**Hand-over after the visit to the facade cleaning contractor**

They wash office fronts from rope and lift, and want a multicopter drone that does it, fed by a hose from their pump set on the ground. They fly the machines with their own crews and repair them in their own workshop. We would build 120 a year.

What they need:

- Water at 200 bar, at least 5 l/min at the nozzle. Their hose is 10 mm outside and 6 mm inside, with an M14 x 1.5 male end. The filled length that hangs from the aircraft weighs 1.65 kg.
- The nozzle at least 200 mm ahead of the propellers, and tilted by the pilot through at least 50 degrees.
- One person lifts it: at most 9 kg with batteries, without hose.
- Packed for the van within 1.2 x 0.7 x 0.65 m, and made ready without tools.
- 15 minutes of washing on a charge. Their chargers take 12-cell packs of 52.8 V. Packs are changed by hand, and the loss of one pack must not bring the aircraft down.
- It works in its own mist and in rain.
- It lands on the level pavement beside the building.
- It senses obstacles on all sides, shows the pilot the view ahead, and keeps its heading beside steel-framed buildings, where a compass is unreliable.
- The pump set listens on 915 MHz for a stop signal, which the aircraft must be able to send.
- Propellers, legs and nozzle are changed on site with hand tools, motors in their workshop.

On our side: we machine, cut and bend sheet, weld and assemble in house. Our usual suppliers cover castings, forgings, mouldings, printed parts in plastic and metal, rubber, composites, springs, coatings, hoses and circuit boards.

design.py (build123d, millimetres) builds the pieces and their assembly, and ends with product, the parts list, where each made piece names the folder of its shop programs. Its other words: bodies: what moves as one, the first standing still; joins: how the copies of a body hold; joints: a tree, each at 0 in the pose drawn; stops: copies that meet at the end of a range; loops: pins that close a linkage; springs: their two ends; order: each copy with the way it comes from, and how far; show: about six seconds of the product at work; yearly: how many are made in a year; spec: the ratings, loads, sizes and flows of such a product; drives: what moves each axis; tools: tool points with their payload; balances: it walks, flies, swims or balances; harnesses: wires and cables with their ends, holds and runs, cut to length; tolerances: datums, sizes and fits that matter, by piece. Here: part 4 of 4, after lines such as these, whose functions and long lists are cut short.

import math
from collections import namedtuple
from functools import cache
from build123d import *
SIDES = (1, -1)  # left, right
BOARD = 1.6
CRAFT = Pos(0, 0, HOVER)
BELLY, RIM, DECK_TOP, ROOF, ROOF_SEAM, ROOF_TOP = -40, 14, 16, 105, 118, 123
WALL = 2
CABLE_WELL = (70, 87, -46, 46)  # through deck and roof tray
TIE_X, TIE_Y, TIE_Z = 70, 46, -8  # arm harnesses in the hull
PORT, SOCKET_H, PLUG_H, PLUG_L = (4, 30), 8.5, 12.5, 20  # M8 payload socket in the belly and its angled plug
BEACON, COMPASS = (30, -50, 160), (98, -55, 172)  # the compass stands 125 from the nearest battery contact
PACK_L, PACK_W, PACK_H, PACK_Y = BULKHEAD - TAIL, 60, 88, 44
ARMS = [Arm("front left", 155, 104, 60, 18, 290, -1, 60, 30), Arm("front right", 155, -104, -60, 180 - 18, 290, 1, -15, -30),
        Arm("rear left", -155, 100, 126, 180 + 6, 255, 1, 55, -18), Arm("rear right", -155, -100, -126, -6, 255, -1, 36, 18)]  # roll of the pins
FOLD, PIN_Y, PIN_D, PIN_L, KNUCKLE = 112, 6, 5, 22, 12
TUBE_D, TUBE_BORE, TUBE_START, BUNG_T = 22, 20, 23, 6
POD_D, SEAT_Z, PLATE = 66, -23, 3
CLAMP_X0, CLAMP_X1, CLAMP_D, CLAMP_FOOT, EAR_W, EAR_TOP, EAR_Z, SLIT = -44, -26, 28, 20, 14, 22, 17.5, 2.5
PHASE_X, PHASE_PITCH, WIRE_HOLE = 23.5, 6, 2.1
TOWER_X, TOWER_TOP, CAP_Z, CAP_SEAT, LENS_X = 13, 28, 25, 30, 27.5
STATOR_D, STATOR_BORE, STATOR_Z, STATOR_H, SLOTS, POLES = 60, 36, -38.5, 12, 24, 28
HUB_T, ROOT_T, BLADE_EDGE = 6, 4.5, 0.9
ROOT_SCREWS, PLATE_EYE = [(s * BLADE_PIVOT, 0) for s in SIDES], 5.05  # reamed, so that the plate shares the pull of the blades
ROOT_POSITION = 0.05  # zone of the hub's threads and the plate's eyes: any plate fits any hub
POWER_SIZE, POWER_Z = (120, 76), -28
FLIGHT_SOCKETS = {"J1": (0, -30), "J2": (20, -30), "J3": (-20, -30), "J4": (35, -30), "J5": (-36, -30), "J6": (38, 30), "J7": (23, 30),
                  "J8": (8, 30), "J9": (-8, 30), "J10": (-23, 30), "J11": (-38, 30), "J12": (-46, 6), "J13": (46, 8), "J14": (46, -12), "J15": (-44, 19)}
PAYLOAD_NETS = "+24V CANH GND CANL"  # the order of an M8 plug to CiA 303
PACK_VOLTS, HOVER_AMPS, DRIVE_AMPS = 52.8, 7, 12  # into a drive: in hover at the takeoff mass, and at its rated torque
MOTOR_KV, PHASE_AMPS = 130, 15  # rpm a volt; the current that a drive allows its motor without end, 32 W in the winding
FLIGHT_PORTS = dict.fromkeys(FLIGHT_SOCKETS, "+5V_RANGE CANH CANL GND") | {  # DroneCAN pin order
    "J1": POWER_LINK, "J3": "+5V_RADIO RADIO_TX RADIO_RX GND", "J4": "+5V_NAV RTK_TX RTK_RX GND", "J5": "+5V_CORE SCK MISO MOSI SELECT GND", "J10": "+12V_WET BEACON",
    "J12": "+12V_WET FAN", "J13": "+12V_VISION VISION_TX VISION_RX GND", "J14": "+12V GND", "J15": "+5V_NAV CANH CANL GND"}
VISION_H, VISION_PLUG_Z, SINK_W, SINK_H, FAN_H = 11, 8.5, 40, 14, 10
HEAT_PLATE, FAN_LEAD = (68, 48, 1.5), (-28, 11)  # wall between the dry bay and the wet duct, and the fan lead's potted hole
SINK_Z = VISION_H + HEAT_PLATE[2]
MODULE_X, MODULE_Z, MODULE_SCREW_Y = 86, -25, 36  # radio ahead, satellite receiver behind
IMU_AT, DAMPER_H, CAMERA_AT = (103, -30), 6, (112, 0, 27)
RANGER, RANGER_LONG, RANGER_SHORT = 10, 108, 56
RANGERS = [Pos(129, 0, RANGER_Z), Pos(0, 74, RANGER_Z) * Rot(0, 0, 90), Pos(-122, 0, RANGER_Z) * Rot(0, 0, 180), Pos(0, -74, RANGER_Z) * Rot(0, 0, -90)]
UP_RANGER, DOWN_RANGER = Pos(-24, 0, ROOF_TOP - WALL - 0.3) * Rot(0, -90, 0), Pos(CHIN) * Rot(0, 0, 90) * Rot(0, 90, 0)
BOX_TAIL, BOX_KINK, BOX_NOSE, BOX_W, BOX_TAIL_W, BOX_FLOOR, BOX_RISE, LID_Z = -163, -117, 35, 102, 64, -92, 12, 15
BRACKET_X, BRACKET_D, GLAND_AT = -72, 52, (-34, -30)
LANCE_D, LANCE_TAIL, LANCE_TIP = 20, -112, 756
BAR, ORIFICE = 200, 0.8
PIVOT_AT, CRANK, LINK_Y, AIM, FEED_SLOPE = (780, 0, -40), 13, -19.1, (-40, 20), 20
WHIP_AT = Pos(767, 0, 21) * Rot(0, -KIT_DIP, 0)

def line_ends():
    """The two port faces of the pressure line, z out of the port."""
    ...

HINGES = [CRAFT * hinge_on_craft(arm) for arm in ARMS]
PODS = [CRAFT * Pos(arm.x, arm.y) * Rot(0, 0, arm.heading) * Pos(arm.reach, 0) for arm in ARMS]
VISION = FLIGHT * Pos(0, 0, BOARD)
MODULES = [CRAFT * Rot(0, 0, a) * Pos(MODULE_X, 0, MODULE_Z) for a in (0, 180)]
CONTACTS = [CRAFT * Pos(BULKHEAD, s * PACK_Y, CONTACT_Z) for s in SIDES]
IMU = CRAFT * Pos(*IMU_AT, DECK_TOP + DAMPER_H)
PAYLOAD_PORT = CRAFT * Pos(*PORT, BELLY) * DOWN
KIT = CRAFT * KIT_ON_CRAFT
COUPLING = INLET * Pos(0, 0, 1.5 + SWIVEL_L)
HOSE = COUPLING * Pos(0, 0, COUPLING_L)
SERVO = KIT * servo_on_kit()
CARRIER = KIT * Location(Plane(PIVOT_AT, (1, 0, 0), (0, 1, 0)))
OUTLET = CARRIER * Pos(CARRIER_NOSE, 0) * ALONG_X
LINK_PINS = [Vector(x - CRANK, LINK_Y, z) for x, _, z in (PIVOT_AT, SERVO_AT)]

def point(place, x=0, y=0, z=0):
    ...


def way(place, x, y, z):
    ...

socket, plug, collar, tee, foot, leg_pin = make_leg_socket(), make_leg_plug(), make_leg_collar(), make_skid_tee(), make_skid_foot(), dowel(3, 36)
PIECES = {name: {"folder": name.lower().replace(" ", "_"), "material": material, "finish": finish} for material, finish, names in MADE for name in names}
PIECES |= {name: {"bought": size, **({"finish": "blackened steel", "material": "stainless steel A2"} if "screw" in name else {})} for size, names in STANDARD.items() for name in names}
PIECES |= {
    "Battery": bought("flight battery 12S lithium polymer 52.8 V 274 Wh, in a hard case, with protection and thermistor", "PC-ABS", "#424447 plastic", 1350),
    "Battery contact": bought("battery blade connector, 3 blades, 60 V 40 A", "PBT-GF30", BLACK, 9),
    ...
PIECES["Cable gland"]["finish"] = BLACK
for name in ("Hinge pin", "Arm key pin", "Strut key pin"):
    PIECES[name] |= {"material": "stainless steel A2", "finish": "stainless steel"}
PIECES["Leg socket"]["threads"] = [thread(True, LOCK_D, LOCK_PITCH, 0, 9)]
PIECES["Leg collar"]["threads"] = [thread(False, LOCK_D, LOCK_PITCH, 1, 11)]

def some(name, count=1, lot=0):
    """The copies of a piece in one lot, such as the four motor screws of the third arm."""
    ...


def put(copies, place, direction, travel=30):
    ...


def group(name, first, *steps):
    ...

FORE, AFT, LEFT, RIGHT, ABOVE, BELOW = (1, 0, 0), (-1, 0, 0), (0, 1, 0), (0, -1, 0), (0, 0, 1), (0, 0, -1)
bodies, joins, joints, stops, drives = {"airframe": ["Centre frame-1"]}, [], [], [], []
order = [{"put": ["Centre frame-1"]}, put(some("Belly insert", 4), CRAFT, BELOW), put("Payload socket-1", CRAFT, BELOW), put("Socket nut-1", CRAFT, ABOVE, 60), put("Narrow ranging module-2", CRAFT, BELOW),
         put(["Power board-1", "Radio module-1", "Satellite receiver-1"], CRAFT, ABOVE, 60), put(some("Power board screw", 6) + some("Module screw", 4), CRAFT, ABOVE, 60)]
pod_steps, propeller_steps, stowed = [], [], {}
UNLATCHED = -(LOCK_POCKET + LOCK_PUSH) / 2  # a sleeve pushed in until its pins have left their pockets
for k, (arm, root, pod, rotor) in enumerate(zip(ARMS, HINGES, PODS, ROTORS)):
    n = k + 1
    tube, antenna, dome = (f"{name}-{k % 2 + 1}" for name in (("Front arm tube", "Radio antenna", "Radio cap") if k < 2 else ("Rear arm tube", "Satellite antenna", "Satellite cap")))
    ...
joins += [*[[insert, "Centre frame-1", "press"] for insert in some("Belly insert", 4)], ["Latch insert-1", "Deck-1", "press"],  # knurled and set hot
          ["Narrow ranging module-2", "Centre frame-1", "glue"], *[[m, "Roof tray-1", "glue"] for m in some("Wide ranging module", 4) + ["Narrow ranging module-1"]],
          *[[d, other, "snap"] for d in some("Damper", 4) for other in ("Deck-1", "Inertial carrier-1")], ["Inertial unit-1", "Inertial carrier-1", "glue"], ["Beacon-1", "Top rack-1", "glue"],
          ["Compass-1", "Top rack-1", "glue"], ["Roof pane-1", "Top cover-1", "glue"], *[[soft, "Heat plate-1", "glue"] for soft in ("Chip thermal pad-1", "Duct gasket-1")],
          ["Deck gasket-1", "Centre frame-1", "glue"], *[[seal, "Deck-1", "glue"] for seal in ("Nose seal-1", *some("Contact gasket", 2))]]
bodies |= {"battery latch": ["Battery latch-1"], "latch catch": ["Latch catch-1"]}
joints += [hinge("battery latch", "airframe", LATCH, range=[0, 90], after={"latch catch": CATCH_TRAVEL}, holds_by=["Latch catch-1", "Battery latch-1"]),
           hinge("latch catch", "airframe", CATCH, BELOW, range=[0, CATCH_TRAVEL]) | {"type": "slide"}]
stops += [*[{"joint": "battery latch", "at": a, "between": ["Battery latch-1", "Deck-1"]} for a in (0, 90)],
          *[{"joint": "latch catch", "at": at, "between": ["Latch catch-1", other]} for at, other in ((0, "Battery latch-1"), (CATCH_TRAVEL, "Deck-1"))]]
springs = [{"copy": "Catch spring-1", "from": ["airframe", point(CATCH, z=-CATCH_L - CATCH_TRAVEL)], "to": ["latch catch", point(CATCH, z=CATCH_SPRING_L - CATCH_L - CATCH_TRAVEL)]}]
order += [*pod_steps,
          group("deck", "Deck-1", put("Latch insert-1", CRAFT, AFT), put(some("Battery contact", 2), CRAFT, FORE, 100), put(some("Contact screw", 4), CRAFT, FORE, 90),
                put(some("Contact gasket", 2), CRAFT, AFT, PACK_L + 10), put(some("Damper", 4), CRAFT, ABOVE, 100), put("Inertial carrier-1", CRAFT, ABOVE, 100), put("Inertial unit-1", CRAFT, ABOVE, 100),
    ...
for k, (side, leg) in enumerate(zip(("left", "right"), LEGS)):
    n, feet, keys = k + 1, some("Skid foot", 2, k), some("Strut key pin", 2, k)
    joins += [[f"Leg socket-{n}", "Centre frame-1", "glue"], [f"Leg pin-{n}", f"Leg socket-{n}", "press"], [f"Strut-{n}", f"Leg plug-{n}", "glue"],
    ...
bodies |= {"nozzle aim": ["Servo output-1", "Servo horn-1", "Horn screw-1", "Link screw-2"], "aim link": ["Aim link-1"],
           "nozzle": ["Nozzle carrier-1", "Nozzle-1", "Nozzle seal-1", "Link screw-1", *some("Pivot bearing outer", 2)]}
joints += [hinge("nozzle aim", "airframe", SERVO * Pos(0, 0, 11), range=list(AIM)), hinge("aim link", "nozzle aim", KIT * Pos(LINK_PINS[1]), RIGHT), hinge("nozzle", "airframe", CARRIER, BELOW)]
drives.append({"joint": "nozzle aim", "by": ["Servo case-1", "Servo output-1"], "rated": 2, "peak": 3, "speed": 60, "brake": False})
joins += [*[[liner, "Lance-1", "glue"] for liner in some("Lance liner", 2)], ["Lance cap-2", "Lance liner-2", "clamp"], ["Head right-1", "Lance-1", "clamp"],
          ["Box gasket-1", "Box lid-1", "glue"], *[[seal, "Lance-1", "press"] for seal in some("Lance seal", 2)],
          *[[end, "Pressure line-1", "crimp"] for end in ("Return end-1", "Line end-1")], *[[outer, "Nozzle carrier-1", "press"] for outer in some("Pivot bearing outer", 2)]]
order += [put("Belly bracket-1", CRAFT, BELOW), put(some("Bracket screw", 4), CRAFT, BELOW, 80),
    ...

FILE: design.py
          group("line", "Pressure line-1", put("Return end-1", KIT, AFT), put("Line end-1", KIT * line_ends()[1], BELOW)),  # crimped and proof-tested by the hose shop
          group("kit", "Box lid-1", put("Box gasket-1", KIT, BELOW), put(some("Lance saddle", 2), KIT, BELOW), put(some("Saddle screw", 4), KIT, ABOVE), put("Cable gland-1", KIT, ABOVE), put("Gland nut-1", KIT, BELOW),
                put(some("Board spacer", 4), KIT, BELOW), put("Payload board-1", KIT, BELOW), put(some("Board washer", 4), KIT, BELOW), put(some("Payload board screw", 4), KIT, BELOW),
                put(some("Lance liner", 2), KIT, BELOW), put(some("Lance seal", 2), KIT, BELOW), put("Lance-1", KIT, FORE, 160), put(some("Lance cap", 2), KIT, BELOW), put(some("Cap screw", 2), KIT, BELOW),
                put("Manifold-1", KIT, BELOW), put(some("Manifold screw", 2), KIT, BELOW, 90), put("Inlet seal-1", KIT, BELOW), put("Hose swivel-1", KIT, BELOW),
                put("Line seal-1", KIT, AFT), put("@head", KIT, LEFT, 50),
                {"put": ["@line"], "in_place": "threaded"}),  # in at the lance's tail, out at its slot
          put("@kit", KIT, BELOW, 150), put(some("Hanger screw", 4), KIT, BELOW, 120), put("Payload plug-1", CRAFT, BELOW, 15),
          put("Head right-1", KIT, RIGHT), put(some("Neck screw", 4) + some("Head screw", 2), KIT, RIGHT, 40), put("Pivot circlip-1", KIT, RIGHT), put("Pivot seal-1", KIT, RIGHT), put("Pivot screw-1", KIT, RIGHT),
          put("Belly box-1", KIT, BELOW, 140), put(some("Box screw", 2), KIT, LEFT), put(some("Box screw", 2, 1), KIT, RIGHT),
          *propeller_steps, put("Hose seal-1", KIT, BELOW), put("Quick coupling-1", KIT, BELOW), put("Hose seal-2", KIT, BELOW), put("Supply hose-1", KIT, BELOW),
          put(some("Battery", 2), CRAFT, AFT, PACK_L + 10), put("Catch spring-1", CRAFT, AFT), put("Latch catch-1", CRAFT, AFT),
          put("Battery latch-1", CRAFT, AFT), put("Latch wave washer-1", CRAFT, AFT), put("Latch screw-1", CRAFT, AFT)]


# ---------------------------------------------------------------- wiring
# 52.8 V   two packs, XT60, 28 A in hover and 60 A peak: each by its own shunt and ideal diode to the power board's bus, then by a 20 A fuse, XT30 and
#          arm harness to each motor drive (7 A in hover, 12 A rated, 15 A peak). A drive feeds its motor's three leads, senses the rotor on them,
#          limits the current by its shunt, stops braking above 56 V, and lights the arm's lamp; throttle and telemetry run beside the supply.
# 12 V     power board, 1.7 A, fused at 3 A: the avionics lead to the flight board. One fuse there feeds the vision computer, and another
#          fan and beacon, each by its transistor.
# 5 V      flight board, 3 A: controller and inertial unit (SPI) behind a diode and capacitor; by three fuses the radio (serial), the satellite receiver (serial)
#          with the compass (CAN), and six ranging modules (CAN); the pilot camera hangs on the vision computer, which sends its video to the radio.
# 24 V     power board, fused at 3 A: the payload socket in the belly, with CAN; the kit draws 1.2 A with its servo stalled.
# 7.4 V    payload board, 3 A: the nozzle servo, by its lead inside the lance.
# Each pack is switched by its own button, cuts off a short circuit itself, and reports cells and temperature by its middle blade.
# The motors are stopped over the radio; the stop button stands at the pump on the ground.
def plug(board, ref, **more):
    return {"board": board, "ref": ref, **more}


def end(on, by, place, at, out, row=LEFT, **more):
    return {"on": on, "by": by, "at": point(place, *at), "out": way(place, *out), "row": way(place, *row), **more}


def hold(place, at, along=FORE, **how):
    return {"at": point(place, *at), "along": way(place, *along), **how}


def led(place, *points):
    return [point(place, *p) for p in points]


def wires(nets, a, b, size="AWG28 PTFE", amps=0.1):
    """Pin for pin; the supply and its return carry the current."""
    colours = ["white", "yellow", "blue", "green", "orange", "violet", "grey", "brown"]
    return [[net, f"{a}.{k}", f"{b}.{k}", f"{size} {'black' if net == 'GND' else 'red' if net.startswith(('+', 'VB')) else colours[k % 8]}",
             amps if net in ("GND", "U", "V", "W") or net.startswith(("+", "VB")) else 0.01] for k, net in enumerate(nets.split(), 1)]


def coax(a, b):
    return [{"kind": "1.13 coax", "d": 1.13, "from": a, "to": b}]


def flight_lead(name, after, ref, unit, amps, run, threaded=False, size="AWG28 PTFE", cover="twisted", **holds):
    return {"name": name, "after": after, "ends": {"unit": unit, "board": plug("Flight board-1", ref, keyed="by label and by the lead's length", fitted_in_place=threaded)}, "holds": holds,
            "runs": [{"via": ["unit", *run, "board"], "cover": cover}], "wires": wires(FLIGHT_PORTS[ref], "unit", "board", size, amps)}


harnesses, HULL_OPEN = [], "Module screw-1"
COAX_PAIR = (-2, 10, -9)  # inline plug and jack: a pod's cover comes off with its antenna
for k, (arm, root, pod) in enumerate(zip(ARMS, HINGES, PODS)):
    n, a, b = k + 1, math.copysign(1, arm.x), math.copysign(1, arm.y)
    receiver, antenna = ("Radio module-1", f"Radio antenna-{n}") if k < 2 else ("Satellite receiver-1", f"Satellite antenna-{n - 2}")
    drive, reach = f"Motor drive board-{n}", "reaches only the sockets at its own corner"
    harnesses += [
        {"name": f"Motor leads {n}", "after": drive, "ends": {"motor": end(f"Winding-{n}", "lead", pod, (PHASE_X, 0, STATOR_Z + STATOR_H + 2.5), ABOVE, pitch=PHASE_PITCH),
                                                              "drive": plug(drive, "J3", out=way(pod, *BELOW))},
         "runs": [["motor", 5.5, "drive"]], "wires": wires("U V W", "motor", "drive", "AWG16 silicone", PHASE_AMPS)},
        {"name": f"Arm harness {n}", "after": f"@arm {n}",
         "ends": {"power": plug("Power board-1", f"J{k + 3}", keyed=reach), "signal": plug("Power board-1", f"J{k + 7}", keyed=reach),
                  "receiver": end(receiver, "U.FL", CRAFT, (a * (MODULE_X - 13), b * 20, MODULE_Z + BOARD + 1.2), ABOVE, exit=[-a, 0, 0], keyed=reach),
                  "pads": plug(drive, "J1", out=way(pod, *ABOVE)), "throttle": plug(drive, "J2"), "antenna": end(drive, "U.FL", pod, COAX_PAIR, BELOW, exit=way(pod, *AFT), mates=f"Antenna lead {n}.pair")},
         "holds": {"hull": hold(CRAFT, (a * TIE_X, b * TIE_Y, TIE_Z), tie="Centre frame-1"),
                   "tip": hold(pod, (CLAMP_X1 - BUNG_T, 0, 0), by=f"Tube bung-{n}", after=f"Tube bung-{n}")},
         "runs": [["power", 45, "hull"], ["signal", 65, point(CRAFT, a * 36, b * 45, -8), "hull"], ["receiver", 45, point(CRAFT, a * 59, b * 33, -15), "hull"],
                  {"cover": "braid", "via": ["hull", 410 if k < 2 else 365, point(CRAFT, a * 96, b * 27, -4), *led(root, (-76, 0, 0), (-46, 0, 0), (0, -3, 0), (48, 0, 0)), "tip"]},
                  ["tip", 37, "pads"], ["tip", 21, "throttle"], ["tip", 34, "antenna"]],
         "wires": wires(f"GND VBUS{n}>VBUS", "power", "pads", "AWG16 PTFE", DRIVE_AMPS) + wires(f"MOTOR{n}>THROTTLE TELEMETRY GND", "signal", "throttle"),
         "cables": coax("receiver", "antenna")},
        {"name": f"Antenna lead {n}", "after": f"Tube bung-{n}",
         "ends": {"pair": end(drive, "U.FL", pod, COAX_PAIR, ABOVE, exit=way(pod, *FORE), mates=f"Arm harness {n}.antenna"), "antenna": end(antenna, "lead", pod, (TOWER_X, 0, CAP_Z), BELOW, after=f"@pod {n}")},
         "runs": [["pair", 50, "antenna"]], "cables": coax("pair", "antenna")}]
for n, (s, contact) in enumerate(zip(SIDES, CONTACTS), 1):
    harnesses += [
        {"name": f"Battery lead {n}", "after": "@deck",
         "ends": {"blades": end(f"Battery contact-{n}", "solder", contact, (10, -9.7 * s, 0), (0, -s, 0), ABOVE, pitch=6), "board": plug("Power board-1", f"J{n}", keyed="each lies under its own pack")},
         "runs": [["blades", 85, point(CRAFT, 51, s * 14, 40), "board"]], "wires": wires(f"GND VBAT{n}", "blades", "board", "AWG14 silicone", 4 * HOVER_AMPS)},
        {"name": f"Battery data lead {n}", "after": "@deck",
         "ends": {"blade": end(f"Battery contact-{n}", "solder", contact, (11, -7 * s, -5.7), BELOW), "board": plug("Power board-1", f"J{n + 12}", keyed="each lies under its own pack")},
         "runs": [["blade", 88, point(CRAFT, 50, s * 34, RIM), "board"]], "wires": wires(f"PACK{n}", "blade", "board", "AWG26 PTFE")}]

WELL_X, TRAY_Z = sum(CABLE_WELL[:2]) / 2, ROOF + WALL + 1.1
harnesses += [
    flight_lead("Power link", "@avionics", "J1", plug("Power board-1", "J11", after=HULL_OPEN), 0.05, [100, *led(CRAFT, (36, 0, -2), (66, 0, 2), (WELL_X + 2, 0, 18))]),
    flight_lead("Avionics lead", "@avionics", "J14", plug("Power board-1", "J15", after=HULL_OPEN), 1.7,
                [130, *led(CRAFT, (30, 22, 2), (62, 28, 6), (WELL_X + 4, 42, 18))], size="AWG22 PTFE"),
    flight_lead("Radio lead", "@avionics", "J3", end("Radio module-1", "JST GH 4", MODULES[0], (-13, 0, BOARD + 4), ABOVE, after=HULL_OPEN), 0.8,
                [68, point(CRAFT, WELL_X, -20, 16)]),
    flight_lead("Satellite lead", "@avionics", "J4", end("Satellite receiver-1", "JST GH 4", MODULES[1], (-13, 0, BOARD + 4), ABOVE, after=HULL_OPEN), 0.3,
                [115, *led(CRAFT, (-60, 2, -4), (-28, 20, -10)), "rib", 110, *led(CRAFT, (48, 44, -16), (WELL_X, 35, 16))],
                rib=hold(CRAFT, (14, 49, -18), by="glue", on="Centre frame-1", after=HULL_OPEN)),
    flight_lead("Lower ranging lead", "@avionics", "J2", end("Narrow ranging module-2", "lead", CRAFT * DOWN_RANGER, (-RANGER, 0, 0), AFT), 0.12,
                [88, *led(CRAFT, (96, 45, -12), (86, 36, 6), (WELL_X + 2, 22, 16))]),
    flight_lead("Inertial lead", "@avionics", "J5", end("Inertial unit-1", "lead", IMU, (-11, 0, PLATE + 4), AFT), 0.06, [27]),
    flight_lead("Fan lead", "@avionics", "J12", end("Fan-1", "lead", VISION, (-SINK_W / 2, FAN_LEAD[1], SINK_Z + SINK_H + 2), AFT), 0.09, [22, "wall", 30], threaded=True,
                wall=hold(VISION, (*FAN_LEAD, SINK_Z - HEAT_PLATE[2] / 2), BELOW, by="glue", on="Heat plate-1")),
    flight_lead("Vision lead", "@avionics", "J13", end("Vision computer-1", "JST GH 4", VISION, (26, 0, VISION_PLUG_Z), FORE), 0.57, [26]),

    flight_lead("Front ranging lead", "@roof", "J9", end("Wide ranging module-1", "lead", CRAFT * RANGERS[0], (-RANGER, -8, 0), AFT), 0.12, [65, point(CRAFT, WELL_X + 4, -8, ROOF + 1)]),
    flight_lead("Beacon lead", "@top", "J10", end("Beacon-1", "lead", CRAFT, BEACON, BELOW), 0.17,
                [135, *led(CRAFT, (*BEACON[:2], ROOF_SEAM + 2), (44, -34, 113), (68, -23, 111), (WELL_X, -23, ROOF - 3))], threaded=True),
    flight_lead("Compass lead", "@top", "J15", end("Compass-1", "lead", CRAFT * Pos(COMPASS), (0, 0, -4), BELOW), 0.05, [50, "roof", 70, *led(CRAFT, (92, -50, 112), (WELL_X + 3, -43, ROOF - 3))],
                threaded=True, cover="sleeve", roof=hold(CRAFT, (*COMPASS[:2], ROOF_TOP - WALL / 2), BELOW, by="Grommet-1")),
    {"name": "Video lead", "after": "@avionics",
     "ends": {"radio": end("Radio module-1", "JST GH 3", MODULES[0], (-13, -10, BOARD + 4), ABOVE, after=HULL_OPEN), "vision": end("Vision computer-1", "JST GH 3", VISION, (-26, -13, VISION_PLUG_Z), AFT)},
     "runs": [{"via": ["radio", 105, *led(CRAFT, (82, -14, 14), (84, -36, 32), (74, -46, 42)), "vision"], "cover": "twisted"}], "wires": wires("D- D+ GND", "radio", "vision")},
    {"name": "Camera lead", "after": "@avionics",
     "ends": {"camera": end("Pilot camera-1", "lead", CRAFT * Pos(CAMERA_AT), (-10, -6, 0), AFT), "vision": end("Vision computer-1", "JST GH 5", VISION, (-26, 0, VISION_PLUG_Z), AFT)},
     "runs": [{"via": ["camera", 90, *led(CRAFT, (90, -12, 30), (87, -36, 34), (78, -46, 52)), "vision"], "cover": "twisted"}], "wires": wires("+5V D- D+ GND", "camera", "vision", amps=0.15)}]
for name, ref, unit, place, at, out, tapes in (("Left", "J6", "Wide ranging module-2", RANGERS[1], (-RANGER, -20, 0), AFT, [(55, 56, 38)]),  # free length, then x and y of a tape
                                               ("Rear", "J7", "Wide ranging module-3", RANGERS[2], (-RANGER, -36, 0), AFT, [(92, -24, 36), (85, 56, 23)]),
                                               ("Right", "J11", "Wide ranging module-4", RANGERS[3], (-RANGER, 20, 0), AFT, [(55, 56, -38)]),
                                               ("Upper", "J8", "Narrow ranging module-1", UP_RANGER, (-7, 8, -RANGER / 2), BELOW, [(80, 56, 8)])):
    run = [word for j, (length, _, _) in enumerate(tapes) for word in (length, f"tape{j + 1}")] + [45, point(CRAFT, WELL_X, FLIGHT_SOCKETS[ref][0], ROOF - 3)]
    harnesses.append(flight_lead(f"{name} ranging lead", "@roof", ref, end(unit, "lead", CRAFT * place, at, out), 0.12, run,
                                 **{f"tape{j + 1}": hold(CRAFT, (x, y, TRAY_Z), by="tape", on="Roof tray-1") for j, (_, x, y) in enumerate(tapes)}))

harnesses += [
    {"name": "Socket lead", "after": HULL_OPEN, "ends": {"socket": end("Payload socket-1", "lead", PAYLOAD_PORT, (0, 0, -7), BELOW), "board": plug("Power board-1", "J12", fitted_in_place=True)},
     "runs": [{"via": ["socket", 50, point(CRAFT, *PORT, POWER_Z + 10), "board"], "cover": "twisted"}], "wires": wires(PAYLOAD_NETS, "socket", "board", "AWG22 PTFE", 1.2)},
    {"name": "Payload lead", "after": "Payload plug-1",
     "ends": {"plug": end("Payload socket-1", "M8 4", PAYLOAD_PORT, (0, PLUG_L, SOCKET_H + PLUG_H), LEFT, FORE, drawn="Payload plug-1"), "box": plug("Payload board-1", "J1", fitted_in_place=True)},
     "holds": {"gland": hold(KIT, (*GLAND_AT, LID_Z + 18), ABOVE, by="Cable gland-1")},
     "runs": [["plug", 58, "gland", 145, *led(KIT, (*GLAND_AT, 4), (GLAND_AT[0], 4, -36)), "box"]],
     "cables": [{"kind": "2x2x0.34 twisted pair cable", "d": 4.6, "from": "plug", "to": "box",
                 "cores": [[net, str(k), str(k), colour, 0.01 if "CAN" in net else 1.2] for k, (net, colour) in enumerate(zip(PAYLOAD_NETS.split(), ("brown", "white", "blue", "black")), 1)]}]},
    {"name": "Servo lead", "after": "@line", "ends": {"box": plug("Payload board-1", "J2", fitted_in_place=True), "servo": end("Servo case-1", "lead", SERVO, (10.1, 0, -19), FORE)},
     "holds": {"slot": hold(KIT, (-26, -5.2, -10.4), tie="Lance-1")},
     "runs": [["box", 80, *led(KIT, (-26, 28, -16), (-44, 6, -16)), "slot"],
              {"via": ["slot", 820, *led(KIT, (0, -3.6, -7), (24, -5, -4), (400, -6, -2), (LANCE_TIP - 8, -3, -2), (762, 6, 0)), "servo"], "cover": "twisted"}],
     "wires": wires("PULSE +7V4 GND", "box", "servo", "AWG24 silicone", 1)},
    {"name": "Whip lead", "after": "@line",
     "ends": {"box": plug("Payload board-1", "J3", exit=way(KIT, *FORE)), "whip": end("Whip antenna-1", "lead", KIT * WHIP_AT, (-2.7, -2, -5.5), (-0.3, 0, -1))},
     "holds": {"slot": hold(KIT, (-33, 0, -10.8), tie="Lance-1")},
     "runs": [["box", 95, *led(KIT, (2, 38, -4), (-16, 24, -10), (-44, 12, -12)), "slot", 810, *led(KIT, (-8, -4.5, -6), (24, -6.5, 0), (400, -6, 2), (LANCE_TIP - 8, -3, 2)), "whip"]],
     "cables": coax("box", "whip")}]

show = [{"move": {"nozzle aim": aim, **{f"{arm.name} rotor": 1080 * (k + 1) for arm in ARMS}}, "seconds": 1, "steady": True} for k, aim in enumerate((AIM[0], AIM[1], AIM[0], AIM[1]))]
show += [{"move": {name: UNLATCHED for name in stowed if "slide" in name}, "seconds": 0.2},
         {"move": {name: value + show[-1]["move"].get(name, 0) for name, value in stowed.items() if "slide" not in name}, "seconds": 0.8},
         {"move": {name: value for name, value in stowed.items() if "slide" in name}, "seconds": 0.4},
         {"move": {f"{arm.name} arm": FOLD for arm in ARMS[:2]}, "seconds": 1}, {"move": {f"{arm.name} arm": FOLD for arm in ARMS[2:]}, "seconds": 1}]

product = {
    "name": "Facade washing quadcopter",
    "yearly": 120,
    "pieces": PIECES,
    "bodies": bodies,
    "joins": joins,
    "joints": joints,
    "stops": stops,
    "springs": springs,
    "loops": [{"between": ["aim link", "nozzle"], "at": point(KIT, *LINK_PINS[0]), "axis": way(KIT, *RIGHT)}],
    "drives": drives,
    "tools": [{"on": "Nozzle-1", "at": point(OUTLET, 0, 0, 22.5), "payload_kg": 0},  # it carries only the jet's recoil, which stands under the loads
              {"on": "Hose swivel-1", "at": point(COUPLING), "payload_kg": 1.65}],  # filled hose, up to the takeoff mass of 10.65 kg
    "balances": True,  # it flies; on level ground it stands on its skids, with the head 72 clear
    "tolerances": {name: {"features": [{"at": [x, y, thick / 2], "d": d, "position": ROOT_POSITION} for x, y in ROOT_SCREWS]}
                   for name, thick, d in (("Propeller hub", HUB_T, 4), ("Propeller plate", PLATE, PLATE_EYE))},
    "harnesses": harnesses,
    "order": order,
    "show": show,
    "spec": {"grams": 8200,  # pieces and wire added up, with the coupling
             "volts": 52.8,
             "loads": [*[{"on": "Nozzle-1", "newtons": 50, "way": way(KIT * Rot(0, -aim, 0), *AFT), "at": point(CARRIER)} for aim in AIM],  # the mount's strength: 2.5 times the jet's 20 N
                       {"on": "Hose swivel-1", "newtons": 16, "way": [0, 0, -1]},
                       *[{"on": f"Skid tee-{n}", "newtons": 88, "way": [0, 0, 1]} for n in (1, 2)],  # landing: twice each leg's share of 9 kg
                       *[{"on": f"Motor seat-{k + 1}", "newtons": 52, "way": [0, 0, 1], "at": point(pod, 0, 0, SEAT_Z)} for k, pod in enumerate(PODS)],
                       {"in": "Manifold-1", "bar": BAR}, {"in": "Nozzle carrier-1", "bar": BAR}],
             "flows": [{"of": "water", "bar": BAR, "in": point(HOSE, 0, 0, 20), "out": point(OUTLET, 0, 0, 16), "bore": ORIFICE}]},
}
